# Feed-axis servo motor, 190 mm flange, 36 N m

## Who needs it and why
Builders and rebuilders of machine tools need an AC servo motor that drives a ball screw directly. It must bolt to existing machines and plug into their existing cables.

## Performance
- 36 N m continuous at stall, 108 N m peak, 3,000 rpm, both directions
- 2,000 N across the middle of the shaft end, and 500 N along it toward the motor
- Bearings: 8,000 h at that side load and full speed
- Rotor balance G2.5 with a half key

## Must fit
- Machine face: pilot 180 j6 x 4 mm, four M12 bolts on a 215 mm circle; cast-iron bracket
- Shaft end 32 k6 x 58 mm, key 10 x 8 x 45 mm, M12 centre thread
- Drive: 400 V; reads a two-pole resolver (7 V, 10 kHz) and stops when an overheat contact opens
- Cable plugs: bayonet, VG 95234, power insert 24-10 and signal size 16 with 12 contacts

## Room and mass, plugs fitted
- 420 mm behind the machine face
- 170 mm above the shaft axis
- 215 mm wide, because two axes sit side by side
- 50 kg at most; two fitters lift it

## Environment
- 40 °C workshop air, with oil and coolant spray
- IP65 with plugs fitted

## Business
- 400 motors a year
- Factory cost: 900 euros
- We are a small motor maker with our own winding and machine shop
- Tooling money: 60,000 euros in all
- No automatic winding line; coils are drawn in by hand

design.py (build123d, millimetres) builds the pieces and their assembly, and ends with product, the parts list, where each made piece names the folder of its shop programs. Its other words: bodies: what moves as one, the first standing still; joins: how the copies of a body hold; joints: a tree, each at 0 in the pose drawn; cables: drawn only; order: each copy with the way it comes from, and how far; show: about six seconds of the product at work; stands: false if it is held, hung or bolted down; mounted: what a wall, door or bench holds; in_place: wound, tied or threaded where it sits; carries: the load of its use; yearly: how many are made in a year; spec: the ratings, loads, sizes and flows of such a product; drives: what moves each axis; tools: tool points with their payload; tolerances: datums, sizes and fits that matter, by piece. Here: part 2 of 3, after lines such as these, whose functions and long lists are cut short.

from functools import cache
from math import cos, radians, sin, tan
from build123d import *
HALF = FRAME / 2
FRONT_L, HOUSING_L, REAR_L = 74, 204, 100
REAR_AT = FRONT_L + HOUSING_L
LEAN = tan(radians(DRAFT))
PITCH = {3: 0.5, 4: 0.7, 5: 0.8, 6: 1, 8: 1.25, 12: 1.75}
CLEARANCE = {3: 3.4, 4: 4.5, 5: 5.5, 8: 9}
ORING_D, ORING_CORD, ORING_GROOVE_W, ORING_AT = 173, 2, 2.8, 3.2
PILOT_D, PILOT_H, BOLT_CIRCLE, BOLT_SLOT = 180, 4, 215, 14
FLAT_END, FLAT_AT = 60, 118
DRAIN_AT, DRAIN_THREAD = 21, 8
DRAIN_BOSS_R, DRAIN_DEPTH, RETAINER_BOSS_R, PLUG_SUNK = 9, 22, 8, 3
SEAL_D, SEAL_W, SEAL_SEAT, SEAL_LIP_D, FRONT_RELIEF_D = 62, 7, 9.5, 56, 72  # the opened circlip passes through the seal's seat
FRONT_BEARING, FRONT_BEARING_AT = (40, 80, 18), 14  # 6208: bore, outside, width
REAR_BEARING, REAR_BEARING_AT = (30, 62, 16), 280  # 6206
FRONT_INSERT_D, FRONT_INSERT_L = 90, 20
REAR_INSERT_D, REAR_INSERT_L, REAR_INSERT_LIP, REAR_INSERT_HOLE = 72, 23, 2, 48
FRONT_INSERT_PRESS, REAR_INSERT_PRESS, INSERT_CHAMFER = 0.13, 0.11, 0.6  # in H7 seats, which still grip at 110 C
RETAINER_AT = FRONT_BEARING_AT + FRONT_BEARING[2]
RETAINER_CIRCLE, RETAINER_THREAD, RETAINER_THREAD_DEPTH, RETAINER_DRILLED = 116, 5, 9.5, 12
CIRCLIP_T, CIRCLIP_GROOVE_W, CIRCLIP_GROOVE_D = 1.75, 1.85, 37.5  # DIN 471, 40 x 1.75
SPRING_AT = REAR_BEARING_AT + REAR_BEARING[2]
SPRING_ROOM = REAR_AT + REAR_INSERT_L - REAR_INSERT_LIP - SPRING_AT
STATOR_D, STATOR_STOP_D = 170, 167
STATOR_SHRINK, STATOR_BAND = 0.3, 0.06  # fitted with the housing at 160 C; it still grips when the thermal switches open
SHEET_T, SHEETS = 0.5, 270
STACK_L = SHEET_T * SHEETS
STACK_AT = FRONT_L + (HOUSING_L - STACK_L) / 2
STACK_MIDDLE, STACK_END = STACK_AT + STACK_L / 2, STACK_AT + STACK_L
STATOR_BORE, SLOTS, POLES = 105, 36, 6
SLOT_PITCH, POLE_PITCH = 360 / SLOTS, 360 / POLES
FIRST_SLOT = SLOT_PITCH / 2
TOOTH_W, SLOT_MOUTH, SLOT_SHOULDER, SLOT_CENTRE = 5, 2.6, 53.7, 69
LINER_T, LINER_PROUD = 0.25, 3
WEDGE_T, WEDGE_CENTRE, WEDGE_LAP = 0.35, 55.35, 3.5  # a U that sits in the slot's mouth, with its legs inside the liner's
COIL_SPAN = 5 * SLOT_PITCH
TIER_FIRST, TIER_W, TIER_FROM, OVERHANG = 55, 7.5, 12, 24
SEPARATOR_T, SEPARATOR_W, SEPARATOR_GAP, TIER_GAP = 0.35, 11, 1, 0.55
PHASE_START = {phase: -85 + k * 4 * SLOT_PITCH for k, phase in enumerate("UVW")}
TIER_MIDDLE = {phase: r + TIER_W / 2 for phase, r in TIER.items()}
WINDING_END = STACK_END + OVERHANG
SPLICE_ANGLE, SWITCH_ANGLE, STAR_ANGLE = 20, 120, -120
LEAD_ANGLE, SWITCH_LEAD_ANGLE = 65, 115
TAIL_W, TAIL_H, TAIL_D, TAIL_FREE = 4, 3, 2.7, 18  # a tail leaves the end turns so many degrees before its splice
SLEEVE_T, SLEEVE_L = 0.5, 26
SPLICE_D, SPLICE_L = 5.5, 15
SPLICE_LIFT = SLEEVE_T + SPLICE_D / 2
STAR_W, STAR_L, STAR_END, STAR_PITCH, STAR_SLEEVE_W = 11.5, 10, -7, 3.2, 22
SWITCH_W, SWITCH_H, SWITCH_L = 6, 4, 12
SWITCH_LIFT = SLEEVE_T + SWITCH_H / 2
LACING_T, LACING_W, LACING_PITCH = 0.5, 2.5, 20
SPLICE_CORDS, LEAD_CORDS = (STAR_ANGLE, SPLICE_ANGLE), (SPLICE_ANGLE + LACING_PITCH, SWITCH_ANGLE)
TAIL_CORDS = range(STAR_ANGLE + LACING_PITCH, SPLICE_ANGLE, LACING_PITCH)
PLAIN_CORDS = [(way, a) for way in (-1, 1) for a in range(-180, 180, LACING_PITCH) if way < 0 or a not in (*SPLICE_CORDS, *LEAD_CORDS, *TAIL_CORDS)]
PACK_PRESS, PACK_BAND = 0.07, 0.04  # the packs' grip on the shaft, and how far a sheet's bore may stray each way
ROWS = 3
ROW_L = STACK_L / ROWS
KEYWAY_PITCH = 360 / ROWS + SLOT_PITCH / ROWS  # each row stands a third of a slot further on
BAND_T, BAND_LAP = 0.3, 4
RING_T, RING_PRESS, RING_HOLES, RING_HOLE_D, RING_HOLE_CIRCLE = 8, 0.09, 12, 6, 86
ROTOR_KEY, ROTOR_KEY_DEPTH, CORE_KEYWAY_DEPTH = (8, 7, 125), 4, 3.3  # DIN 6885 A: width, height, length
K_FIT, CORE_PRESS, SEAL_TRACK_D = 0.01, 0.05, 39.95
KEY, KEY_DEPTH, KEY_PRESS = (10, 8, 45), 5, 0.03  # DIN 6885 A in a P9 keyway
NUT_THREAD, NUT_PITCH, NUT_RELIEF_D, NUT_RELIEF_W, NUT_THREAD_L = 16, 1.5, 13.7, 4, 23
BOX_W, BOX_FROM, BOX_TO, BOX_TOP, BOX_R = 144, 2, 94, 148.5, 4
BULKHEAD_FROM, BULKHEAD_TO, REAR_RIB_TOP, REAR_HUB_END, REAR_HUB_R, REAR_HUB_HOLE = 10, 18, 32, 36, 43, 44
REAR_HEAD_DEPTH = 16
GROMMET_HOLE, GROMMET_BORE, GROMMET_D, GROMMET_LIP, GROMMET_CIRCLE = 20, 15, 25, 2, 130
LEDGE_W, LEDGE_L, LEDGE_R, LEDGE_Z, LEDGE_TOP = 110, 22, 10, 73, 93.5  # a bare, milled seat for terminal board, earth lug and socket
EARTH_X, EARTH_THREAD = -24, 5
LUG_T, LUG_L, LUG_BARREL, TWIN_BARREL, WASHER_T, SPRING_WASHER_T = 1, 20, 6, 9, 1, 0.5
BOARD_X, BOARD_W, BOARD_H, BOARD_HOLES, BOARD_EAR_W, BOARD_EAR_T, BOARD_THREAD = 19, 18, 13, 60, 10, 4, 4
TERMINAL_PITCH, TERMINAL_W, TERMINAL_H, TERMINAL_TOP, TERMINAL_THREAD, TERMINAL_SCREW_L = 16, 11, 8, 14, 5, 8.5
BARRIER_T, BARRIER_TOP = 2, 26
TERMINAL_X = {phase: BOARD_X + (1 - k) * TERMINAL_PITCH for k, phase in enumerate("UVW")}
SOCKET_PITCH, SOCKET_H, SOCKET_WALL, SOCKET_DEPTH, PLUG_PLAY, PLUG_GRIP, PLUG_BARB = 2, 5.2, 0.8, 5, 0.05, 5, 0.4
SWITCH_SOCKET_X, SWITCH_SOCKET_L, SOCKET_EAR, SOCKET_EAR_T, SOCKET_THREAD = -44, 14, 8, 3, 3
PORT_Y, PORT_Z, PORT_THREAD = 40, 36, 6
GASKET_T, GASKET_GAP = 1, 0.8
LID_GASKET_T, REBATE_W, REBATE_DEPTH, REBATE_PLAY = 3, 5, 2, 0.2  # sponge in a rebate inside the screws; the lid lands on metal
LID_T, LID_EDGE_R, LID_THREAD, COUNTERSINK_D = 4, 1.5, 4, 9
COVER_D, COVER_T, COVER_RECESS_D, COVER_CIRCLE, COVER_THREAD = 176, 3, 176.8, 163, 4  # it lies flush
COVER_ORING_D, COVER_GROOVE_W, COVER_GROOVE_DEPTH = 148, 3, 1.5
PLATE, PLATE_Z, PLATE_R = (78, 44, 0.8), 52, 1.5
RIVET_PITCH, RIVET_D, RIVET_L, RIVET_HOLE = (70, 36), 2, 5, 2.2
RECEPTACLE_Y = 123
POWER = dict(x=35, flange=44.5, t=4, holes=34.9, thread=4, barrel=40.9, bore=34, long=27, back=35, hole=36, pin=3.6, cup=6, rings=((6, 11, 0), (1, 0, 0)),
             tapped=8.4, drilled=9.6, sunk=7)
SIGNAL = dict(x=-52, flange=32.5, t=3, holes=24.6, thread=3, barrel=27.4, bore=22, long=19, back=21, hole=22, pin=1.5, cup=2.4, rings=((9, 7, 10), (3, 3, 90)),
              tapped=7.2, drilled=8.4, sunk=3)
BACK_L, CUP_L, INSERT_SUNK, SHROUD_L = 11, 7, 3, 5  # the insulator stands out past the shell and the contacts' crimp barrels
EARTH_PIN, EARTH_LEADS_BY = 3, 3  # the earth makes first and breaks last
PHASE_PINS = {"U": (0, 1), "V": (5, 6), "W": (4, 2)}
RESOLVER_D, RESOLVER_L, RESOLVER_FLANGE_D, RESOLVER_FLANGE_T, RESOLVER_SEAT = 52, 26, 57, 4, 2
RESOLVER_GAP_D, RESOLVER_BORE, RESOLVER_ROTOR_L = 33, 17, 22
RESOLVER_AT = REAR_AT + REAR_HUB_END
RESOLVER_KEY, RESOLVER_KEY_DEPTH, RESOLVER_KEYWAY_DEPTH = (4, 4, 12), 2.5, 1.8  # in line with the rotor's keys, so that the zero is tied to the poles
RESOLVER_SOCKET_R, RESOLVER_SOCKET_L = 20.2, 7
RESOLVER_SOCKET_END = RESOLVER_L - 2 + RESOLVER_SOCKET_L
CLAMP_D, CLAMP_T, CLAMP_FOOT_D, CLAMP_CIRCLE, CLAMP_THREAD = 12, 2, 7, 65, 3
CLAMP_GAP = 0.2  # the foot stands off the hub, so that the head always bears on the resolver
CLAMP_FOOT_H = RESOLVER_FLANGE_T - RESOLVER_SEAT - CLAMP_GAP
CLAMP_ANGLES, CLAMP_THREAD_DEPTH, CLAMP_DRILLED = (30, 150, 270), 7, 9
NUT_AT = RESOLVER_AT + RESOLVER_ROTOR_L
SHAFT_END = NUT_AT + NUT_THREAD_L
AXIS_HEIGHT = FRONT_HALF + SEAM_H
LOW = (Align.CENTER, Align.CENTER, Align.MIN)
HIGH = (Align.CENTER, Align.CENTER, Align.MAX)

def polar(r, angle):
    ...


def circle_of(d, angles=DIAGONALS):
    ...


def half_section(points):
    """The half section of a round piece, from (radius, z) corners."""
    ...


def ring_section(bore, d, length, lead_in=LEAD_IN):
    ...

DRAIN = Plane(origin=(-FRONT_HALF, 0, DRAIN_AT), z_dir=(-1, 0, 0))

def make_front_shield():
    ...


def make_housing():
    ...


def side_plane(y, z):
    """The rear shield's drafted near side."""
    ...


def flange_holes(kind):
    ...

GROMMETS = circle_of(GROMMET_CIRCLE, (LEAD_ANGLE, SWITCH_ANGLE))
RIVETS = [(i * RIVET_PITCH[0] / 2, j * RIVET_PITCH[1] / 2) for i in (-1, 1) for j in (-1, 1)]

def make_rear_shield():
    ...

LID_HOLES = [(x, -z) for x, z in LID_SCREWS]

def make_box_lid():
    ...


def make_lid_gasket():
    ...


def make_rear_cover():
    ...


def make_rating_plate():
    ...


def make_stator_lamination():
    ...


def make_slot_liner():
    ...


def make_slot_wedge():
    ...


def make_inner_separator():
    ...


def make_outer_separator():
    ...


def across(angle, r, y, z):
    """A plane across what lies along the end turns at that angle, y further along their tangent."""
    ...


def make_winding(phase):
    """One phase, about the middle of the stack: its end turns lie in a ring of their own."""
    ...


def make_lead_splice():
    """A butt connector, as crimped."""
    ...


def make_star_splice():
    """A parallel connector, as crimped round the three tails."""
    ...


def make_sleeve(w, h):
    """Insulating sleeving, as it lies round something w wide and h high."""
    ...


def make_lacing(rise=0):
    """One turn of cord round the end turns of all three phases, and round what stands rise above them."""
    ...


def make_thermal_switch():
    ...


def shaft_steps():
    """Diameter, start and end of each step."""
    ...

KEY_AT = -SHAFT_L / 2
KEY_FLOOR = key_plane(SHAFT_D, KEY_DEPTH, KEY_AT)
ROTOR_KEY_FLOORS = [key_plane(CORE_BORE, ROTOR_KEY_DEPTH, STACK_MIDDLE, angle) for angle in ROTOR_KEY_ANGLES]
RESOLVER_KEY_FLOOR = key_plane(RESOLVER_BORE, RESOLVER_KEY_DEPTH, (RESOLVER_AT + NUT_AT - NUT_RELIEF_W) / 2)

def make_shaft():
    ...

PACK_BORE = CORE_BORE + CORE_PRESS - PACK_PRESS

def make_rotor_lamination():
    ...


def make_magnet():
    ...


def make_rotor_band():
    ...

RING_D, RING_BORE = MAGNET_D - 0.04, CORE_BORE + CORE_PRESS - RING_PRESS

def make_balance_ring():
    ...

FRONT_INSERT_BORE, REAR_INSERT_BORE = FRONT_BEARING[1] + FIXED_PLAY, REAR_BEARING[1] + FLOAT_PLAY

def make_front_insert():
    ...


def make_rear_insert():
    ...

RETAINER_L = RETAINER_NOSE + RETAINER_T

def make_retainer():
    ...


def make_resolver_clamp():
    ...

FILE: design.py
# ================================================================ bought parts
def ball_track(bearing):
    """Radius of the balls' circle, and of one ball."""
    return (bearing[0] + bearing[1]) / 4, 0.15 * (bearing[1] - bearing[0])


def raceway(bearing, r):
    with BuildSketch(Plane.XZ) as section:
        with Locations((ball_track(bearing)[0], bearing[2] / 2)):
            Circle(r)
    return section.sketch


def make_inner_ring(bearing):
    track, ball = ball_track(bearing)
    a, b, w = bearing[0] / 2, track - 0.6 * ball, bearing[2]
    with BuildPart() as ring:
        revolve(half_section([(a + 1, 0), (b, 0), (b, w), (a + 1, w), (a, w - 1), (a, 1)]), Axis.Z)
        revolve(raceway(bearing, ball + 0.02), Axis.Z, mode=Mode.SUBTRACT)
    return ring.part


def make_outer_ring(bearing):
    """With the row of balls and both seals."""
    track, ball = ball_track(bearing)
    lip, a, b, w = track - 0.6 * ball + 0.05, track + 0.6 * ball, bearing[1] / 2, bearing[2]
    with BuildPart() as ring:
        revolve(half_section([(lip, 0.6), (a, 0.6), (a, 0), (b - 1, 0), (b, 1), (b, w - 1), (b - 1, w), (a, w), (a, w - 0.6), (lip, w - 0.6), (lip, w - 1.6), (a, w - 1.6), (a, 1.6), (lip, 1.6)]), Axis.Z)
        revolve(raceway(bearing, ball), Axis.Z)
    return ring.part


def make_circlip():
    r = CIRCLIP_GROOVE_D / 2
    with BuildPart() as clip:
        with BuildSketch():
            with Locations((0, -1)):
                Circle(1.18 * r)
            with Locations((-4.5, r + 2.75), (4.5, r + 2.75)):
                Circle(3.2)
                Circle(1.25, mode=Mode.SUBTRACT)
            Circle(r, mode=Mode.SUBTRACT)
            with Locations((0, r + 3)):
                Rectangle(3, 10, mode=Mode.SUBTRACT)
        extrude(amount=CIRCLIP_T)
    return clip.part


def make_wave_spring():
    """Four waves, 5.2 high when free, 70 N/mm; drawn 0.2 higher than their room."""
    inner, outer, t, waves = 26.5, 30.5, 0.6, 4
    rise = (SPRING_ROOM + 0.2 - t) / 2
    with BuildPart() as spring:
        for k in range(2 * waves):
            for step in range(7):
                angle = (k + step / 6) * 180 / waves
                with BuildSketch(Plane.XZ.rotated((0, 0, angle))):
                    with Locations(((inner + outer) / 2, SPRING_ROOM / 2 + rise * cos(radians(waves * angle)))):
                        Rectangle(outer - inner, t)
            loft()
    return spring.part


def make_shaft_seal():
    """Its lip faces the machine, whose oil and coolant it keeps out."""
    lip, r, w = SEAL_TRACK_D / 2 - 0.15, SEAL_D / 2, SEAL_W
    with BuildPart() as seal:
        revolve(half_section([(lip + 1, w), (r - 0.5, w), (r, w - 0.5), (r, 0), (r - 1.8, 0), (r - 1.8, w - 1.6), (lip + 2.6, w - 1.6), (lip + 2.4, 1), (lip + 1, 1), (lip, 2), (lip + 1, w - 2)]), Axis.Z)
    return seal.part


def make_oring(bore):
    with BuildPart() as ring:
        Torus((bore + ORING_CORD) / 2, ORING_CORD / 2)
    return ring.part


def make_key(key):
    with BuildPart() as bar:
        with BuildSketch():
            SlotOverall(key[2], key[0])
        extrude(amount=key[1])
        chamfer(bar.edges().filter_by(Plane.XY), 0.4)
    return bar.part


def socket_width(poles):
    return poles * SOCKET_PITCH + 3 * SOCKET_WALL


def socket(poles, length):
    """A signal socket with its mouth at z = 0: a window takes the plug's latch and a slot its key. No contacts are drawn."""
    with BuildPart() as body:
        Box(socket_width(poles), SOCKET_H, length, align=HIGH)
        Box(socket_width(poles) - 2 * SOCKET_WALL, SOCKET_H - 2 * SOCKET_WALL, SOCKET_DEPTH, align=HIGH, mode=Mode.SUBTRACT)
        with Locations((0, -SOCKET_H / 2, -1.5)):
            Box(2.2, SOCKET_H, 2.2, align=HIGH, mode=Mode.SUBTRACT)
        with Locations((1, SOCKET_H / 2)):
            Box(1.2, SOCKET_H, SOCKET_DEPTH, align=HIGH, mode=Mode.SUBTRACT)
    return body.part


def make_plug(poles):
    inset = SOCKET_WALL + PLUG_PLAY
    side = SOCKET_H / 2 - inset
    with BuildPart() as plug:
        Box(socket_width(poles) - 2 * inset, 2 * side, SOCKET_DEPTH - 0.2, align=HIGH)
        chamfer(plug.edges().group_by(Axis.Z)[0], 0.3)
        Box(socket_width(poles), SOCKET_H - 2 * PLUG_PLAY, PLUG_GRIP, align=LOW)
        with Locations((1, side)):
            Box(1, 1.2, SOCKET_DEPTH - 1, align=HIGH)
        with BuildSketch(Plane.YZ):
            Polygon((-side, -1.55), (-side - PLUG_PLAY - PLUG_BARB, -1.55), (-side, -3.5), align=None)
        extrude(amount=1, both=True)
    return plug.part


def make_switch_socket():
    with BuildPart() as body:
        add(socket(2, SWITCH_SOCKET_L))
        with BuildSketch(Plane.XZ.offset(-SOCKET_H / 2)), Locations((SOCKET_EAR, -SWITCH_SOCKET_L / 2)):
            Rectangle(2 * SOCKET_EAR - socket_width(2), SOCKET_EAR)
            Circle(CLEARANCE[SOCKET_THREAD] / 2, mode=Mode.SUBTRACT)
        extrude(amount=SOCKET_EAR_T)
    return body.part


def make_resolver_stator():
    flange, body, gap = RESOLVER_FLANGE_D / 2 - 0.015, RESOLVER_D / 2, RESOLVER_GAP_D / 2 + 0.3
    with BuildPart() as stator:
        revolve(half_section([(gap, 0), (flange - 0.4, 0), (flange, 0.4), (flange, RESOLVER_FLANGE_T), (body, RESOLVER_FLANGE_T), (body, RESOLVER_L), (body - 2, RESOLVER_L),
                              (body - 2, RESOLVER_L - 2), (gap, RESOLVER_L - 2)]), Axis.Z)
        with Locations((0, RESOLVER_SOCKET_R, RESOLVER_SOCKET_END)):
            add(socket(6, RESOLVER_SOCKET_L))
    return stator.part


def make_resolver_rotor():
    with BuildPart() as rotor:
        revolve(ring_section(RESOLVER_BORE, RESOLVER_GAP_D, RESOLVER_ROTOR_L), Axis.Z)
        with Locations((RESOLVER_BORE / 2, 0)):
            Box(2 * RESOLVER_KEYWAY_DEPTH, RESOLVER_KEY[0] + 0.02, RESOLVER_ROTOR_L, align=LOW, mode=Mode.SUBTRACT)
    return rotor.part


def flange_section(kind, opening):
    with BuildSketch() as section:
        RectangleRounded(kind["flange"], kind["flange"], 4)
        Circle(opening / 2, mode=Mode.SUBTRACT)
        with GridLocations(kind["holes"], kind["holes"], 2, 2):
            Circle(kind["thread"] / 2 + 0.15, mode=Mode.SUBTRACT)
    return section.sketch


def make_shell(kind):
    """A receptacle's shell: z = 0 is the back of its flange, and the barrel points to -z."""
    r, bore, back, tip, neck = kind["barrel"] / 2, kind["bore"] / 2, kind["back"] / 2, -kind["long"], -kind["t"] - kind["long"] / 5
    with BuildPart() as shell:
        extrude(flange_section(kind, kind["bore"]), amount=-kind["t"])
        revolve(half_section([(bore, -kind["t"]), (r, -kind["t"]), (r, neck + 0.4), (r - 0.5, neck), (r, neck - 0.4), (r, tip + 0.8), (r - 0.8, tip), (bore + 0.6, tip), (bore, tip + 0.6)]), Axis.Z)
        revolve(half_section([(back - 2, -kind["t"]), (bore + 1, -kind["t"]), (bore + 1, 0), (back, 0), (back, BACK_L), (back - 2, BACK_L)]), Axis.Z)
        # three bayonet ramps, and the key that lets the plug in one way only
        rise = (neck - tip) * 0.7
        ramp = Helix(4 * rise, rise + 1, r, center=(0, 0, tip - 1), mode=Mode.PRIVATE)
        with BuildSketch(Plane.XZ, mode=Mode.PRIVATE) as groove:
            with Locations((r, tip - 1)):
                Rectangle(2, 1.2)
        cut = sweep(Plane.XZ * groove.sketch_local, ramp, is_frenet=True, mode=Mode.PRIVATE)
        with PolarLocations(0, 3, 10):
            add(cut, mode=Mode.SUBTRACT)
        with Locations((0, bore, tip + 1)):
            Box(2, 2.4, kind["long"] - kind["t"] - INSERT_SUNK - 1, align=LOW)
    return shell.part


def contacts(kind):
    return [polar(r, start + k * 360 / count) for count, r, start in kind["rings"] for k in range(count)]


def make_insulator(kind):
    face, back = -kind["t"] - INSERT_SUNK, BACK_L + SHROUD_L
    with BuildPart() as insulator:
        revolve(half_section([(0, face), (kind["bore"] / 2, face), (kind["bore"] / 2, -kind["t"]), (kind["back"] / 2 - 2, -kind["t"]), (kind["back"] / 2 - 2, back), (0, back)]), Axis.Z)
        with Locations(contacts(kind)):
            Hole(kind["pin"] / 2)
            Cylinder(kind["cup"] / 2, 2, mode=Mode.SUBTRACT)
            with Locations((0, 0, back)):
                Cylinder(kind["cup"] / 2, CUP_L + SHROUD_L, align=HIGH, mode=Mode.SUBTRACT)
    return insulator.part


def make_contact(kind, leads_by=0):
    with BuildPart() as pin:
        with Locations((0, 0, BACK_L)):
            Cylinder(kind["pin"] / 2, BACK_L + kind["long"] - kind["sunk"] + leads_by, align=HIGH)
            Cylinder(kind["cup"] / 2, CUP_L, align=HIGH)  # the crimp barrel
        Cylinder(kind["cup"] / 2, 2)  # the collar that locks it in the insulator
        fillet(pin.edges().sort_by(Axis.Z)[0], 0.45 * kind["pin"])
    return pin.part


def make_flange_gasket(kind):
    with BuildPart() as gasket:
        extrude(flange_section(kind, kind["back"] + 0.2), amount=GASKET_T)
    return gasket.part


def make_grommet():
    bore, neck, r, wall, lip = GROMMET_BORE / 2, GROMMET_HOLE / 2, GROMMET_D / 2, BULKHEAD_TO - BULKHEAD_FROM, GROMMET_LIP
    with BuildPart() as grommet:
        revolve(half_section([(bore, -lip), (r - 1.5, -lip), (r, 0), (neck, 0), (neck, wall), (r, wall), (r - 1.5, wall + lip), (bore, wall + lip)]), Axis.Z)
    return grommet.part


def terminal_blank():
    """Its foot anchors it in the board."""
    with BuildPart() as blank:
        Box(TERMINAL_W, TERMINAL_W, TERMINAL_H, align=HIGH)
        with Locations((0, 0, -TERMINAL_H)):
            Box(TERMINAL_W, TERMINAL_W + 3, 2, align=LOW)
    return blank.part


def make_terminal_board():
    with BuildPart() as board:
        with BuildSketch():
            SlotCenterToCenter(BOARD_HOLES, BOARD_EAR_W)
            with GridLocations(BOARD_HOLES, 0, 2, 1):
                Circle(CLEARANCE[BOARD_THREAD] / 2, mode=Mode.SUBTRACT)
        extrude(amount=BOARD_EAR_T)
        Box(3 * TERMINAL_PITCH, BOARD_W, BOARD_H, align=LOW)
        with GridLocations(TERMINAL_PITCH, 0, 4, 1):
            Box(BARRIER_T, BOARD_W, BARRIER_TOP, align=LOW)
        with Locations((0, 0, TERMINAL_TOP)), GridLocations(TERMINAL_PITCH, 0, 3, 1):
            add(terminal_blank(), mode=Mode.SUBTRACT)
    return board.part


def make_terminal():
    with BuildPart() as terminal:
        add(terminal_blank())
        Hole(TERMINAL_THREAD / 2)
    return terminal.part


def make_terminal_screw():
    """With its captive spring washer, pressed flat."""
    washer = WASHER_T + SPRING_WASHER_T
    with BuildPart() as screw:
        Cylinder(5, washer, align=LOW)
        with Locations((0, 0, washer)):
            add(make_cap_screw(TERMINAL_THREAD, TERMINAL_SCREW_L + washer))
    return screw.part


def make_lug(barrel):
    with BuildPart() as lug:
        with BuildSketch():
            Circle(5)
            Rectangle(LUG_L - 9, 4, align=(Align.MIN, Align.CENTER))
            Circle(2.65, mode=Mode.SUBTRACT)
        extrude(amount=LUG_T)
        with BuildSketch(Plane.YZ.offset(LUG_L - 10)):
            with Locations((0, barrel / 2)):
                Circle(barrel / 2)
        extrude(amount=10)
    return lug.part


def make_rivet():
    with BuildPart() as rivet:
        Cylinder(1.75, 1.2, align=LOW)
        fillet(rivet.edges().sort_by(Axis.Z)[-1], 1.1)
        Cylinder(RIVET_D / 2, RIVET_L, align=HIGH)
        chamfer(rivet.edges().sort_by(Axis.Z)[0], 0.3)
    return rivet.part


SOCKET_HEAD = {3: (5.5, 2.5), 4: (7, 3), 5: (8.5, 4), 8: (13, 6)}


def hexagon(across, z):
    with BuildSketch(Plane.XY.offset(z)) as section:
        RegularPolygon(across / 2, 6, major_radius=False)
    return section.sketch


def make_cap_screw(d, length):
    head, key = SOCKET_HEAD[d]
    with BuildPart() as screw:
        Cylinder(head / 2, d, align=LOW)
        Cylinder(d / 2, length, align=HIGH)
        chamfer([screw.edges().sort_by(Axis.Z)[k] for k in (0, -1)], 0.08 * d)
        extrude(hexagon(key, d), amount=-0.55 * d, mode=Mode.SUBTRACT)
    return screw.part


def make_countersunk_screw(d, length):
    with BuildPart() as screw:
        revolve(half_section([(0, 0), (1.12 * d, 0), (d / 2, -0.62 * d), (d / 2, 0.4 - length), (d / 2 - 0.4, -length), (0, -length)]), Axis.Z)
        extrude(hexagon(d / 2 + 0.5, 0), amount=-0.44 * d, mode=Mode.SUBTRACT)
    return screw.part


def make_set_screw(d, length):
    with BuildPart() as screw:
        Cylinder(d / 2, length, align=HIGH)
        chamfer(screw.edges().sort_by(Axis.Z)[0], 0.6)
        extrude(hexagon(d / 2, 0), amount=-0.39 * length, mode=Mode.SUBTRACT)
    return screw.part


def make_washer(t):
    with BuildPart() as washer:
        Cylinder(5, t, align=LOW)
        Hole(2.65)
    return washer.part


def make_nut():
    with BuildPart() as nut:
        extrude(hexagon(24, 0), amount=14.8)
        revolve(half_section([(NUT_THREAD / 2, 0), (12, 0), (14, 1.5), (14, 13.3), (12, 14.8), (NUT_THREAD / 2, 14.8)]), Axis.Z, mode=Mode.INTERSECT)
        revolve(half_section([(NUT_THREAD / 2, 14.8), (11.3, 14.8), (9.6, 19.6), (NUT_THREAD / 2, 19.6)]), Axis.Z)
    return nut.part


# ================================================================ places
MOTOR = Plane(origin=(0, 0, AXIS_HEIGHT), x_dir=(0, 1, 0), z_dir=(1, 0, 0)).location
FORWARD = Rot(180, 0, 0)
UPWARD = Rot(-90, 0, 0)


def at(z, x=0, y=0, turn=0):
    """A place in the motor's own frame."""
    return MOTOR * Pos(x, y, z) * Rot(0, 0, turn)


def receptacle(kind):
    return at(REAR_AT + BOX_FROM - GASKET_GAP, kind["x"], RECEPTACLE_Y)


def on_end_turns(phase, angle, lift):
    return at(WINDING_END + lift, *polar(TIER_MIDDLE[phase], angle), angle)


def cord_at(angle, way=1):
    return at(STACK_MIDDLE + way * (STACK_L + TIER_FROM + OVERHANG) / 2, turn=angle)


def on_ledge(x, height=0, turn=0):
    return at(REAR_AT + LEDGE_Z, x, LEDGE_TOP + height) * UPWARD * Rot(0, 0, turn)


RESOLVER_MOUTH = (RESOLVER_AT - RESOLVER_SEAT + RESOLVER_SOCKET_END, 0, RESOLVER_SOCKET_R)
SWITCH_MOUTH = (REAR_AT + LEDGE_Z - SWITCH_SOCKET_L / 2, SWITCH_SOCKET_X, LEDGE_TOP + SOCKET_H / 2)

if __name__ == "__main__":
    rear, squeeze = at(REAR_AT), (GASKET_T - GASKET_GAP) / 2
    slots = [FIRST_SLOT + k * SLOT_PITCH for k in range(SLOTS)]
    separators = (STACK_AT - OVERHANG + 0.5, STACK_END + OVERHANG - 0.5 - SEPARATOR_W)
    plate = rear * side_plane(0, PLATE_Z).location
    earth = on_ledge(EARTH_X, turn=90)
    lid = at(REAR_AT, 0, BOX_TOP) * UPWARD
    cover = at(REAR_AT + REAR_L - COVER_T)
    magnet, oring, grommet, rivet, lacing = make_magnet(), make_oring(ORING_D), make_grommet(), make_rivet(), make_lacing()
    power_pin, signal_pin, lid_screw = make_contact(POWER), make_contact(SIGNAL), make_countersunk_screw(4, 12)
    m8x30, m8x100, m4x12, m3x10 = (make_cap_screw(*size) for size in ((8, 30), (8, 100), (4, 12), (3, 10)))
    m5x16, cover_screw = make_cap_screw(5, 16), make_countersunk_screw(4, 10)
    tail_cord, lead_cord, splice_cord = (make_lacing(rise) for rise in (TAIL_H, 2 * SWITCH_LIFT, 2 * SPLICE_LIFT))
    assembly = Compound(children=[
        at(FRONT_L) * make_housing(),  # Housing-1
        at(0) * make_front_shield(),  # Front shield-1
        rear * make_rear_shield(),  # Rear shield-1
        *[at(STACK_AT + k * SHEET_T) * make_stator_lamination() for k in range(SHEETS)],  # Stator lamination
        *[at(STACK_AT - LINER_PROUD, *polar(SLOT_CENTRE, a), a) * make_slot_liner() for a in slots],  # Slot liner
        *[at(STACK_AT - LINER_PROUD, *polar(WEDGE_CENTRE, a), a) * make_slot_wedge() for a in slots],  # Slot wedge
        at(STACK_MIDDLE) * make_winding("U"),  # Stator winding U-1
        at(STACK_MIDDLE) * make_winding("V"),  # Stator winding V-1
        at(STACK_MIDDLE) * make_winding("W"),  # Stator winding W-1
        *[at(z) * make_inner_separator() for z in separators],  # Inner separator
        *[at(z) * make_outer_separator() for z in separators],  # Outer separator
        on_end_turns("V", STAR_ANGLE, SPLICE_LIFT) * make_star_splice(),  # Star splice-1
        on_end_turns("V", STAR_ANGLE, SPLICE_LIFT) * make_sleeve(STAR_SLEEVE_W, SPLICE_D),  # Star sleeve-1
        *[on_end_turns(phase, SPLICE_ANGLE, SPLICE_LIFT) * make_lead_splice() for phase in "UVW"],  # Lead splice
        *[on_end_turns(phase, SPLICE_ANGLE, SPLICE_LIFT) * make_sleeve(SPLICE_D, SPLICE_D) for phase in "UVW"],  # Lead sleeve
        *[on_end_turns(phase, SWITCH_ANGLE, SWITCH_LIFT) * make_thermal_switch() for phase in "UVW"],  # Thermal switch
        *[on_end_turns(phase, SWITCH_ANGLE, SWITCH_LIFT) * make_sleeve(SWITCH_W, SWITCH_H) for phase in "UVW"],  # Switch sleeve
        *[cord_at(a, way) * lacing for way, a in PLAIN_CORDS],  # Lacing cord
        *[cord_at(a) * tail_cord for a in TAIL_CORDS],  # Tail cord
        *[cord_at(a) * lead_cord for a in LEAD_CORDS],  # Lead cord
        *[cord_at(a) * splice_cord for a in SPLICE_CORDS],  # Splice cord
        at(0) * make_shaft(),  # Shaft-1
        at(0) * KEY_FLOOR.location * make_key(KEY),  # Shaft key-1
        *[at(0) * floor.location * make_key(ROTOR_KEY) for floor in ROTOR_KEY_FLOORS],  # Rotor key
        at(0) * RESOLVER_KEY_FLOOR.location * make_key(RESOLVER_KEY),  # Resolver key-1
        *[at(STACK_AT + k * SHEET_T, turn=-(k * ROWS // SHEETS) * KEYWAY_PITCH) * make_rotor_lamination() for k in range(SHEETS)],  # Rotor lamination
        *[at(STACK_AT + row * ROW_L + 0.1, turn=k * POLE_PITCH - row * KEYWAY_PITCH) * magnet for row in range(ROWS) for k in range(POLES)],  # Rotor magnet
        *[at(z) * make_balance_ring() for z in (STACK_AT - RING_T, STACK_END)],  # Balance ring
        at(STACK_AT - BAND_LAP) * make_rotor_band(),  # Rotor band-1
        at(FRONT_BEARING_AT) * make_front_insert(),  # Front insert-1
        at(FRONT_BEARING_AT) * make_inner_ring(FRONT_BEARING),  # Front bearing inner ring-1
        at(FRONT_BEARING_AT) * make_outer_ring(FRONT_BEARING),  # Front bearing outer ring-1
        at(FRONT_BEARING_AT - CIRCLIP_T) * make_circlip(),  # Circlip-1
        at(RETAINER_AT) * make_retainer(),  # Bearing retainer-1
        *[at(RETAINER_AT + RETAINER_L, *p) * m5x16 for p in circle_of(RETAINER_CIRCLE)],  # Retainer screw
        at(SEAL_SEAT - SEAL_W) * make_shaft_seal(),  # Shaft seal-1
        rear * make_rear_insert(),  # Rear insert-1
        at(REAR_BEARING_AT) * make_inner_ring(REAR_BEARING),  # Rear bearing inner ring-1
        at(REAR_BEARING_AT) * make_outer_ring(REAR_BEARING),  # Rear bearing outer ring-1
        at(SPRING_AT) * make_wave_spring(),  # Wave spring-1
        *[at(z) * oring for z in (FRONT_L + ORING_AT, REAR_AT - ORING_AT)],  # O-ring
        *[at(FLAT_END, *p) * FORWARD * m8x30 for p in circle_of(BOLT_CIRCLE)],  # Front screw
        *[at(REAR_AT + REAR_L - REAR_HEAD_DEPTH, *p) * m8x100 for p in circle_of(BOLT_CIRCLE)],  # Rear screw
        at(0) * DRAIN.offset(-PLUG_SUNK).location * make_set_screw(DRAIN_THREAD, 8),  # Drain plug-1
        rear * side_plane(PORT_Y, PORT_Z).offset(-PLUG_SUNK + 1).location * make_set_screw(PORT_THREAD, 6),  # Port plug-1
        at(RESOLVER_AT - RESOLVER_SEAT) * make_resolver_stator(),  # Resolver stator-1
        at(RESOLVER_AT) * make_resolver_rotor(),  # Resolver rotor-1
        at(NUT_AT) * make_nut(),  # Resolver nut-1
        at(*RESOLVER_MOUTH) * make_plug(6),  # Resolver plug-1
        *[at(RESOLVER_AT + CLAMP_GAP, *p) * make_resolver_clamp() for p in circle_of(CLAMP_CIRCLE, CLAMP_ANGLES)],  # Resolver clamp
        *[at(RESOLVER_AT + CLAMP_GAP + CLAMP_FOOT_H + CLAMP_T, *p) * m3x10 for p in circle_of(CLAMP_CIRCLE, CLAMP_ANGLES)],  # Clamp screw
        *[at(REAR_AT + BULKHEAD_FROM, *p) * grommet for p in GROMMETS],  # Grommet
        cover * Pos(0, 0, -COVER_GROOVE_DEPTH / 2) * make_oring(COVER_ORING_D),  # Cover O-ring-1
        cover * make_rear_cover(),  # Rear cover-1
        *[cover * Pos(*p, COVER_T) * cover_screw for p in circle_of(COVER_CIRCLE)],  # Cover screw
        receptacle(POWER) * make_shell(POWER),  # Power receptacle-1
        receptacle(POWER) * make_insulator(POWER),  # Power insulator-1
        *[receptacle(POWER) * Pos(*p) * power_pin for k, p in enumerate(contacts(POWER)) if k != EARTH_PIN],  # Power contact
        receptacle(POWER) * Pos(*contacts(POWER)[EARTH_PIN]) * make_contact(POWER, EARTH_LEADS_BY),  # Earth contact-1
        receptacle(POWER) * Pos(0, 0, -squeeze) * make_flange_gasket(POWER),  # Power gasket-1
        *[at(REAR_AT + BOX_FROM - GASKET_GAP - POWER["t"], *p) * FORWARD * m4x12 for p in flange_holes(POWER)],  # Power screw
        receptacle(SIGNAL) * make_shell(SIGNAL),  # Signal receptacle-1
        receptacle(SIGNAL) * make_insulator(SIGNAL),  # Signal insulator-1
        *[receptacle(SIGNAL) * Pos(*p) * signal_pin for p in contacts(SIGNAL)],  # Signal contact
        receptacle(SIGNAL) * Pos(0, 0, -squeeze) * make_flange_gasket(SIGNAL),  # Signal gasket-1
        *[at(REAR_AT + BOX_FROM - GASKET_GAP - SIGNAL["t"], *p) * FORWARD * m3x10 for p in flange_holes(SIGNAL)],  # Signal screw
        earth * make_lug(LUG_BARREL),  # Earth lug-1
        earth * Pos(0, 0, LUG_T) * make_washer(WASHER_T),  # Earth washer-1
        earth * Pos(0, 0, LUG_T + WASHER_T) * make_washer(SPRING_WASHER_T),  # Earth spring washer-1
        earth * Pos(0, 0, LUG_T + WASHER_T + SPRING_WASHER_T) * make_cap_screw(5, 12),  # Earth screw-1
        on_ledge(BOARD_X) * make_terminal_board(),  # Terminal board-1
        *[on_ledge(x, TERMINAL_TOP) * make_terminal() for x in TERMINAL_X.values()],  # Terminal
        *[on_ledge(BOARD_X + way * BOARD_HOLES / 2, BOARD_EAR_T) * m4x12 for way in (-1, 1)],  # Board screw
        *[on_ledge(x, TERMINAL_TOP + LUG_T, 90) * Rot(180, 0, 0) * make_lug(LUG_BARREL) for x in TERMINAL_X.values()],  # Phase lug
        *[on_ledge(x, TERMINAL_TOP + LUG_T, 90) * make_lug(TWIN_BARREL) for x in TERMINAL_X.values()],  # Twin lug
        *[on_ledge(x, TERMINAL_TOP + 2 * LUG_T) * make_terminal_screw() for x in TERMINAL_X.values()],  # Terminal screw
        at(*SWITCH_MOUTH) * FORWARD * make_switch_socket(),  # Thermal socket-1
        at(*SWITCH_MOUTH) * FORWARD * make_plug(2),  # Thermal plug-1
        on_ledge(SWITCH_SOCKET_X + SOCKET_EAR, SOCKET_EAR_T) * m3x10,  # Socket screw-1
        lid * Pos(0, 0, -(REBATE_DEPTH + LID_GASKET_T) / 2) * make_lid_gasket(),  # Lid gasket-1
        lid * make_box_lid(),  # Box lid-1
        *[lid * Pos(*p, LID_T) * lid_screw for p in LID_HOLES],  # Lid screw
        plate * make_rating_plate(),  # Rating plate-1
        *[plate * Pos(*p, PLATE[2]) * rivet for p in RIVETS],  # Plate rivet
    ])


# ================================================================ product
def copies(name, count):
    return [f"{name}-{k + 1}" for k in range(count)]


def made(name, material, finish, **more):
    return {name: {"folder": name.lower().replace(" ", "_"), "material": material, "finish": finish, **more}}


def bought(name, what, finish=None, material=None, grams=None, **more):
    return {name: {k: v for k, v in dict(bought=what, finish=finish, material=material, grams=grams, **more).items() if v is not None}}


def bands(*rounds):
    """The tolerances of a piece's round fits, from (diameter, z, band)."""
    return {"features": [{"at": [0, d / 2, z], "size": band} for d, z, band in rounds]}


def put(names, way, travel):
    return {"put": [names] if isinstance(names, str) else names, "from": way, "travel": travel}


def radial(angle):
    return [0, *polar(1, angle)]

def wire(d, colour, *corners):
    """A lead along corners (x, y, z) of the motor's own frame, bent round each at three diameters' radius."""
    points = [Vector(z, x, y + AXIS_HEIGHT) for x, y, z in corners]
    ways = [(b - a).normalized() for a, b in zip(points, points[1:])]
    through = [(points[0], ways[0])]
    for corner, a, b in zip(points[1:], ways, ways[1:]):
        reach = 3 * d * tan(radians(a.get_angle(b) / 2))
        through += [(corner - a * reach, a), (corner + b * reach, b)]
    through.append((points[-1], ways[-1]))
    return {"d": d, "finish": colour + " plastic", "through": [["frame", list(point), list(way)] for point, way in through]}


def into_contact(kind, k, z):
    """The last corner of a lead, z behind the rear joint face, and its end in a contact's crimp barrel."""
    x, y = contacts(kind)[k]
    return [(kind["x"] + x, RECEPTACLE_Y + y, REAR_AT + depth) for depth in (z, BOX_FROM - GASKET_GAP + BACK_L)]


def over_end_turns(phase, angle, y, lift):
    return across(angle, TIER_MIDDLE[phase], y, WINDING_END + lift).origin


def stacked(name, sheets):
    return {"group": name, "steps": [{"put": sheets[:1]}, *[put(sheet, REAR, 5) for sheet in sheets[1:]]]}


FRONT, REAR, TOP, NEAR, FAR = [-1, 0, 0], [1, 0, 0], [0, 0, 1], [0, -1, 0], [0, 1, 0]
SIDE = [LEAN, -1, 0]
PAINT = "#2a2a2e paint"
LEAD_D, TWIN_D, SIGNAL_D = 4.4, 3.8, 1.2  # 6, 4 and 0.25 mm2
PHASE_COLOUR = {"U": "black", "V": "brown", "W": "grey"}
LUG_END = REAR_AT + LEDGE_Z - LUG_L
STATOR_SHEETS, ROTOR_SHEETS, MAGNETS = copies("Stator lamination", SHEETS), copies("Rotor lamination", SHEETS), copies("Rotor magnet", ROWS * POLES)
LINERS, WEDGES, WINDINGS = copies("Slot liner", SLOTS), copies("Slot wedge", SLOTS), [f"Stator winding {phase}-1" for phase in "UVW"]
SEPARATORS = copies("Inner separator", 2) + copies("Outer separator", 2)
ROTOR_PACKS = [ROTOR_SHEETS[row * SHEETS // ROWS:(row + 1) * SHEETS // ROWS] for row in range(ROWS)]
CORDS = copies("Lacing cord", len(PLAIN_CORDS)) + copies("Tail cord", len(TAIL_CORDS)) + copies("Lead cord", len(LEAD_CORDS)) + copies("Splice cord", len(SPLICE_CORDS))
SPLICES, LEAD_SLEEVES, SWITCHES, SWITCH_SLEEVES = (copies(name, 3) for name in ("Lead splice", "Lead sleeve", "Thermal switch", "Switch sleeve"))
POWER_PARTS = ["Power receptacle-1", "Power insulator-1", "Earth contact-1", *copies("Power contact", len(contacts(POWER)) - 1)]
SIGNAL_PARTS = ["Signal receptacle-1", "Signal insulator-1", *copies("Signal contact", len(contacts(SIGNAL)))]
POWER_NAME = "bayonet receptacle VG 95234, insert 24-10, 7 crimp pins of 46 A each, leading earth, 500 V"
SIGNAL_NAME = "bayonet receptacle VG 95234 size 16, 12 crimp pins, 5 A 50 V"
BOARD_NAME = "barrier terminal block, 3 poles M5 at pitch 16, 75 A 600 V, 150 C"
SLEEVING = "acrylic-coated glass fabric sleeving IEC 60684, class F, 4 kV, wall 0.5, bore"
CORD_NAME = "polyester lacing cord 2.5 x 0.5"
RESOLVER_NAME = "brushless resolver size 21, 2 poles, 7 V 10 kHz, bore 17 with keyway, 6-pin header"
WINDING_NAME = "enamelled copper wire 1.12 mm, class 200, wound as one motor stator phase: 60 turns of 4 wires, 400 V 23 A"


def winding_in(slot):
    return next(w for w, start in zip(WINDINGS, PHASE_START.values()) if (FIRST_SLOT + slot * SLOT_PITCH - start) % POLE_PITCH in (0, COIL_SPAN))


def phase_lead(phase):
    """From its splice along the end turns, under the lacing, through the grommet and up to its terminal."""
    k, x, y = "UVW".index(phase), TERMINAL_X[phase], LEDGE_TOP + TERMINAL_TOP + LUG_T - LUG_BARREL / 2
    inside, lift = polar(GROMMET_CIRCLE / 2 + (1 - k) * (LEAD_D + 0.3), LEAD_ANGLE), 2 * SWITCH_LIFT - LEAD_D / 2
    laced = [over_end_turns(phase, SPLICE_ANGLE, SLEEVE_L / 2 + 2, lift), over_end_turns(phase, LEAD_CORDS[0], 2 * LACING_W, lift)]
    return wire(LEAD_D, PHASE_COLOUR[phase], over_end_turns(phase, SPLICE_ANGLE, SPLICE_L / 2, SPLICE_LIFT), *laced, (*inside, WINDING_END + lift),
                (*inside, REAR_AT + 34 + 1.5 * k), (x, y, LUG_END - 14), (x, y, LUG_END))


def twin_lead(phase, k):
    x, y = TERMINAL_X[phase], LEDGE_TOP + TERMINAL_TOP + LUG_T + TWIN_BARREL / 2 + (k - 0.5) * TWIN_D
    return wire(TWIN_D, PHASE_COLOUR[phase], (x, y, LUG_END), (x, y, LUG_END - 7), *into_contact(POWER, PHASE_PINS[phase][k], 24))


def earth_lead():
    y = LEDGE_TOP + LUG_BARREL / 2
    return wire(LEAD_D, "green", (EARTH_X, y, LUG_END), (EARTH_X, y, LUG_END - 11), *into_contact(POWER, EARTH_PIN, 27.5))


def resolver_lead(colour, k, pin):
    z, x, y = RESOLVER_MOUTH
    x, lane = x + (k - 2.5) * SOCKET_PITCH, 42 + k * SOCKET_PITCH
    return wire(SIGNAL_D, colour, (x, y, z + PLUG_GRIP), (x, y, z + 14), (x, y + 25, z + 14), (x - 35, HALF - 15, REAR_AT + lane), (x - 35, HALF + 7, REAR_AT + lane),
                *into_contact(SIGNAL, pin, lane))


def switch_way(phase, way):
    """From one end of a thermal switch out of its sleeve."""
    return [over_end_turns(phase, SWITCH_ANGLE, way * y, SWITCH_LIFT) for y in (SWITCH_L / 2, SLEEVE_L / 2 + 4)]


def switch_link(a, b, way):
    return wire(SIGNAL_D, "yellow", *switch_way(a, way), *switch_way(b, way)[::-1])


def switch_lead(phase, way):
    z, x, y = SWITCH_MOUTH
    x, inside = x - way * SOCKET_PITCH / 2, polar(GROMMET_CIRCLE / 2, SWITCH_LEAD_ANGLE + way)
    return wire(SIGNAL_D, "yellow", *switch_way(phase, way), over_end_turns(phase, SWITCH_ANGLE, way * (SLEEVE_L / 2 + 4), 11), (*inside, WINDING_END + 13),
                (*inside, REAR_AT + 30), (x, HALF - 15, REAR_AT + 33), (x, y, REAR_AT + 33), (x, y, z - PLUG_GRIP))


def socket_lead(way, pin):
    z, x, y = SWITCH_MOUTH
    x, z = x + way * SOCKET_PITCH / 2, z + SWITCH_SOCKET_L
    return wire(SIGNAL_D, "yellow", (x, y, z), (x, y, z + 4), (x, y + 8, z + 4), (x - 6, y + 8, REAR_AT + 38), *into_contact(SIGNAL, pin, 24))


product = {
    "name": "AC servo motor, 190 mm flange, 36 N m",
    "yearly": 400,
    "pieces": {
        **made("Housing", "aluminium 6063-T6", PAINT),
        **made("Front shield", "aluminium A356", PAINT),
        **made("Rear shield", "aluminium A356", PAINT),
        **made("Stator lamination", "electrical steel M400-50A", "steel"),
        **made("Slot liner", "PET", "#e8dfc0 plastic"),
        **made("Slot wedge", "PET", "#e8dfc0 plastic", flexible=True),
        **made("Inner separator", "PET", "#e8dfc0 plastic", flexible=True),
        **made("Outer separator", "PET", "#e8dfc0 plastic", flexible=True),
        **made("Shaft", "steel C45", "steel", threads=[{"male": True, "d": NUT_THREAD, "pitch": NUT_PITCH, "from": [0, 0, NUT_AT], "to": [0, 0, SHAFT_END]}]),
        **made("Rotor lamination", "electrical steel M400-50A", "steel"),
        **made("Balance ring", "aluminium 6061-T6", "aluminium"),
        **made("Front insert", "steel C45", "steel"),
        **made("Rear insert", "steel C45", "steel"),
        **made("Bearing retainer", "steel C45", "blackened steel"),
        **made("Resolver clamp", "free-cutting steel 11SMnPb30", "zinc steel"),
        **made("Rear cover", "aluminium 5052-H32", PAINT),
        **made("Lid gasket", "foam", "black rubber"),  # closed-cell silicone sponge, 0.1 MPa when squeezed by a third
        **made("Box lid", "aluminium 5052-H32", PAINT),
        **made("Rating plate", "aluminium 5052-H32", "aluminium"),
        **bought("Stator winding U", WINDING_NAME, "copper", "copper", 1120),
        **bought("Stator winding V", WINDING_NAME, "copper", "copper", 1060),
        **bought("Stator winding W", WINDING_NAME, "copper", "copper", 1010),
        **bought("Lacing cord", CORD_NAME, "white fabric", "fabric", 0.1),
        **bought("Tail cord", CORD_NAME, "white fabric", "fabric", 0.1),
        **bought("Lead cord", CORD_NAME, "white fabric", "fabric", 0.1),
        **bought("Splice cord", CORD_NAME, "white fabric", "fabric", 0.1),
        **bought("Star splice", "parallel crimp connector DIN 46341 A 16", "tin", "copper", 3.5),
        **bought("Lead splice", "butt crimp connector DIN 46341 B 6", "tin", "copper", 2),
        **bought("Star sleeve", f"{SLEEVING} 16", "#d9b84a fabric", "fabric", 1),
        **bought("Lead sleeve", f"{SLEEVING} 5.5", "#d9b84a fabric", "fabric", 0.4),
        **bought("Switch sleeve", f"{SLEEVING} 5", "#d9b84a fabric", "fabric", 0.4),
        **bought("Thermal switch", "thermal switch, opens at 140 C, 250 V 2.5 A, case and double-insulated leads tested at 4 kV", "white plastic", "PPS-GF40", 1),
        **bought("Shaft key", "parallel key DIN 6885 A 10x8x45", "steel", "steel C45", 27),
        **bought("Rotor key", "parallel key DIN 6885 A 8x7x125", "steel", "steel C45", 54),
        **bought("Resolver key", "parallel key DIN 6885 A 4x4x12", "steel", "steel C45", 1.4),
        **bought("Rotor magnet", "arc magnet NdFeB N38UH, R47 x 4.5 x 45, nickel plated", "nickel", "sintered NdFeB", 57),
        **bought("Rotor band", "aramid cord in epoxy, wound 0.3 thick", "#c9a227 plastic", "aramid fabric", 19),
        **bought("Front bearing inner ring", "ball bearing 6208-2RS C3, 40x80x18", "steel", "bearing steel 100Cr6", 120),
        **bought("Front bearing outer ring", "ball bearing 6208-2RS C3, 40x80x18", "steel", "bearing steel 100Cr6", 250),
        **bought("Rear bearing inner ring", "ball bearing 6206-2RS C3, 30x62x16", "steel", "bearing steel 100Cr6", 65),
        **bought("Rear bearing outer ring", "ball bearing 6206-2RS C3, 30x62x16", "steel", "bearing steel 100Cr6", 135),
        **bought("Circlip", "circlip DIN 471 40x1.75", "blackened steel", "spring steel", 6, flexible=True),
        **bought("Wave spring", "wave spring washer 53x61x0.6, 155 N at 3 high", "blackened steel", "spring steel", 3.5, flexible=True),
        **bought("Shaft seal", "radial shaft seal DIN 3760 A 40x62x7 FKM", "#5a3a2a rubber", "rubber FKM", 20),
        **bought("O-ring", f"ORING {ORING_D}x{ORING_CORD}"),
        **bought("Cover O-ring", f"ORING {COVER_ORING_D}x{ORING_CORD}"),
        # all screws but the earth's and the terminals' are set in medium thread locker; both plugs in thread sealant
        **bought("Retainer screw", "ISO4762 M5x16"),
        **bought("Front screw", "ISO4762 M8x30", "blackened steel"),
        **bought("Rear screw", "ISO4762 M8x100", "blackened steel"),
        **bought("Drain plug", "ISO4026 M8x8", "blackened steel"),
        **bought("Port plug", "ISO4026 M6x6"),
        **bought("Resolver stator", RESOLVER_NAME, "steel", "steel", 210),
        **bought("Resolver rotor", RESOLVER_NAME, "steel", "steel", 90),
        **bought("Resolver nut", "ISO10511 M16x1.5"),
        **bought("Clamp screw", "ISO4762 M3x10"),
        **bought("Grommet", "grommet 15x20x8 silicone", "black rubber", "silicone", 3),
        **bought("Cover screw", "ISO10642 M4x10", "blackened steel"),
        **bought("Power receptacle", POWER_NAME, "#b9b8ac paint", "aluminium", 38),
        **bought("Power insulator", POWER_NAME, "#33351f plastic", "PBT-GF30 V0", 19),
        **bought("Power contact", POWER_NAME, "silver", "brass", 4),
        **bought("Earth contact", POWER_NAME, "silver", "brass", 4),
        **bought("Power gasket", "flange gasket for shell size 24, 1 mm", "black rubber", "rubber NBR", 1),
        **bought("Power screw", "ISO4762 M4x12", "blackened steel"),
        **bought("Signal receptacle", SIGNAL_NAME, "#a3a190 paint", "aluminium", 15),
        **bought("Signal insulator", SIGNAL_NAME, "#33351f plastic", "PBT-GF30 V0", 6),
        **bought("Signal contact", SIGNAL_NAME, "gold", "brass", 0.6),
        **bought("Signal gasket", "flange gasket for shell size 16, 1 mm", "black rubber", "rubber NBR", 1),
        **bought("Signal screw", "ISO4762 M3x10", "blackened steel"),
        **bought("Earth lug", "earth ring terminal DIN 46234 5-6", "tin", "copper", 3),
        **bought("Earth washer", "ISO7089 M5"),
        **bought("Earth spring washer", "DIN137 M5"),
        **bought("Earth screw", "ISO4762 M5x12"),
        **bought("Terminal board", BOARD_NAME, "black plastic", "bakelite", 22),
        **bought("Terminal", BOARD_NAME, "nickel", "brass", 7,
                 threads=[{"male": False, "d": TERMINAL_THREAD, "pitch": PITCH[TERMINAL_THREAD], "from": [0, 0, 0], "to": [0, 0, -TERMINAL_H]}]),
        **bought("Terminal screw", "cap screw M5x10 with captive spring washer, DIN 6900", "zinc steel", "steel", 4,
                 threads=[{"male": True, "d": TERMINAL_THREAD, "pitch": PITCH[TERMINAL_THREAD], "from": [0, 0, 0], "to": [0, 0, -TERMINAL_SCREW_L]}]),
        **bought("Board screw", "ISO4762 M4x12"),
        **bought("Phase lug", "ring terminal DIN 46234 5-6", "tin", "copper", 3),
        **bought("Twin lug", "ring terminal DIN 46234 5-10", "tin", "copper", 5),
        **bought("Resolver plug", "keyed, latching crimp plug, 6 poles at pitch 2, 2 A 100 V, 125 C", "white plastic", "PA6 V0", 0.6),
        **bought("Thermal plug", "keyed, latching crimp plug, 2 poles at pitch 2, 2 A 100 V, 125 C", "white plastic", "PA6 V0", 0.3),
        **bought("Thermal socket", "keyed crimp socket with a fixing ear, 2 poles at pitch 2, 2 A 100 V, 125 C", "white plastic", "PA6 V0", 0.7),
        **bought("Socket screw", "ISO4762 M3x10"),
        **bought("Lid screw", "ISO10642 M4x12", "blackened steel"),
        **bought("Plate rivet", "grooved drive stud ISO 8746 2x5", "steel", "steel", 0.2),
    },
    # shrink fits and bearing seats are drawn at the middle of their bands; shaft end and journals are k6
    "tolerances": {
        "Housing": bands((STATOR_D, STACK_MIDDLE - FRONT_L, "JS7")),
        "Front shield": bands((PILOT_D, -PILOT_H / 2, "js6")),  # the pilot: j6 within 0.002
        "Stator lamination": bands((STATOR_D + STATOR_SHRINK, SHEET_T / 2, [-STATOR_BAND, STATOR_BAND])),
        "Rotor lamination": bands((PACK_BORE, SHEET_T / 2, [-PACK_BAND, PACK_BAND])),
        "Balance ring": bands((RING_BORE, RING_T / 2, "JS7")),
        "Shaft": bands(*((d, (a + b) / 2, "js6") for d, a, b in (shaft_steps()["end"], shaft_steps()["front"], shaft_steps()["rear"]))),
        "Front insert": bands((FRONT_INSERT_D + FRONT_INSERT_PRESS, FRONT_INSERT_L / 2, "js6"), (FRONT_INSERT_BORE, FRONT_INSERT_L / 2, "JS6")),
        "Rear insert": bands((REAR_INSERT_D + REAR_INSERT_PRESS, REAR_INSERT_L / 2, "js6"), (REAR_INSERT_BORE, REAR_INSERT_L / 2, "JS6")),
    },
    "bodies": {
        "frame": ["Housing-1"],
        "rotor": ["Shaft-1", "Shaft key-1", *copies("Rotor key", 2), *ROTOR_SHEETS, *MAGNETS, *copies("Balance ring", 2), "Rotor band-1", "Front bearing inner ring-1",
                  "Rear bearing inner ring-1", "Circlip-1", "Resolver key-1", "Resolver rotor-1", "Resolver nut-1"],
    },
    "joins": [
        *[[sheet, "Housing-1", "press"] for sheet in STATOR_SHEETS],  # shrunk in as one pack
        *[[sheet, "Shaft-1", "press"] for sheet in ROTOR_SHEETS],  # shrunk on as three packs
        *[[a, b, "glue"] for pack in (STATOR_SHEETS, *ROTOR_PACKS) for a, b in zip(pack, pack[1:])],  # the sheets' coat of bonding varnish
        *[[cord, WINDINGS[0], "tie"] for cord in CORDS],
        # the dipping varnish bonds all that lies in the slots and on the end turns
        *[[liner, STATOR_SHEETS[SHEETS // 2], "glue"] for liner in LINERS],
        *[[liner, winding_in(k), "glue"] for k, liner in enumerate(LINERS)],
        *[[wedge, liner, "glue"] for wedge, liner in zip(WEDGES, LINERS)],
        *[[paper, WINDINGS[1], "glue"] for paper in SEPARATORS],
        *[[a, b, "glue"] for pairs in (zip(SWITCHES, SWITCH_SLEEVES), zip(SWITCH_SLEEVES, WINDINGS), zip(LEAD_SLEEVES, SPLICES)) for a, b in pairs],
        ["Star sleeve-1", WINDINGS[1], "glue"],
        *[[splice, winding, "crimp"] for splice, winding in zip(SPLICES, WINDINGS)],
        *[["Star splice-1", winding, "crimp"] for winding in WINDINGS],
        *[[magnet, ROTOR_SHEETS[(2 * (k // POLES) + 1) * SHEETS // (2 * ROWS)], "glue"] for k, magnet in enumerate(MAGNETS)],
        *[[ring, "Shaft-1", "press"] for ring in copies("Balance ring", 2)],
        *[["Rotor band-1", ring, "glue"] for ring in copies("Balance ring", 2)],
        *[[key, "Shaft-1", "press"] for key in ("Shaft key-1", *copies("Rotor key", 2), "Resolver key-1")],
        ["Front bearing inner ring-1", "Shaft-1", "press"],
        ["Rear bearing inner ring-1", "Shaft-1", "press"],
        ["Circlip-1", "Shaft-1", "snap"],
        ["Resolver plug-1", "Resolver stator-1", "snap"],
        ["Thermal plug-1", "Thermal socket-1", "snap"],
        ["Front insert-1", "Front shield-1", "press"],
        ["Rear insert-1", "Rear shield-1", "press"],
        ["Shaft seal-1", "Front shield-1", "press"],
        *[[rivet, "Rear shield-1", "press"] for rivet in copies("Plate rivet", 4)],
    ],
    "joints": [{"name": "shaft", "type": "hinge", "on": "frame", "moves": "rotor", "at": [0, 0, AXIS_HEIGHT], "axis": REAR}],
    # 1.55 N m/A when warm: 23 A for the stall torque, which stands as rated, and 70 A peak; 281 V of back EMF at 3,000 rpm
    "drives": [{"joint": "shaft", "by": [WINDINGS[2], MAGNETS[POLES]], "rated": 36, "peak": 108, "speed": 18000, "brake": False}],
    "tools": [{"on": "Shaft-1", "at": [KEY_AT, 0, AXIS_HEIGHT], "payload_kg": 20}],  # a pulley or coupling on the shaft end; an estimate
    # Rails, all from the drive in its cabinet, which also holds the fuses and the stop circuit:
    #   U, V, W: 400 V, 23 A steady, 70 A peak; each by two contacts (92 A) and two leads of 4 mm2 to the terminal board (75 A), and by one of 6 mm2 on to its winding
    #   earth: by the leading contact and a lead of 6 mm2 to the lug
    #   resolver: 7 V, 10 kHz, 50 mA; six leads (excitation, sine, cosine) from the signal contacts to its plug; each pair is twisted, but drawn straight
    #   thermal switches, one on each phase, in series: 24 V, 10 mA into the drive's enable input; two leads by plug and socket to the signal contacts
    "cables": [
        *[phase_lead(phase) for phase in "UVW"],
        *[twin_lead(phase, k) for phase in "UVW" for k in range(2)],
        earth_lead(),
        *[resolver_lead(colour, k, pin) for k, (colour, pin) in enumerate(dict(white=5, orange=4, red=0, black=1, yellow=3, blue=2).items())],
        switch_lead("U", -1), switch_link("U", "V", 1), switch_link("V", "W", -1), switch_lead("W", 1),
        socket_lead(-1, 6), socket_lead(1, 7),
    ],
    "order": [
        {"put": ["Housing-1"]},
        # each pack is stacked to length on a mandrel, and baked at 200 C under 2 MPa
        stacked("stator pack", STATOR_SHEETS),
        *[stacked(f"rotor pack {row + 1}", pack) for row, pack in enumerate(ROTOR_PACKS)],
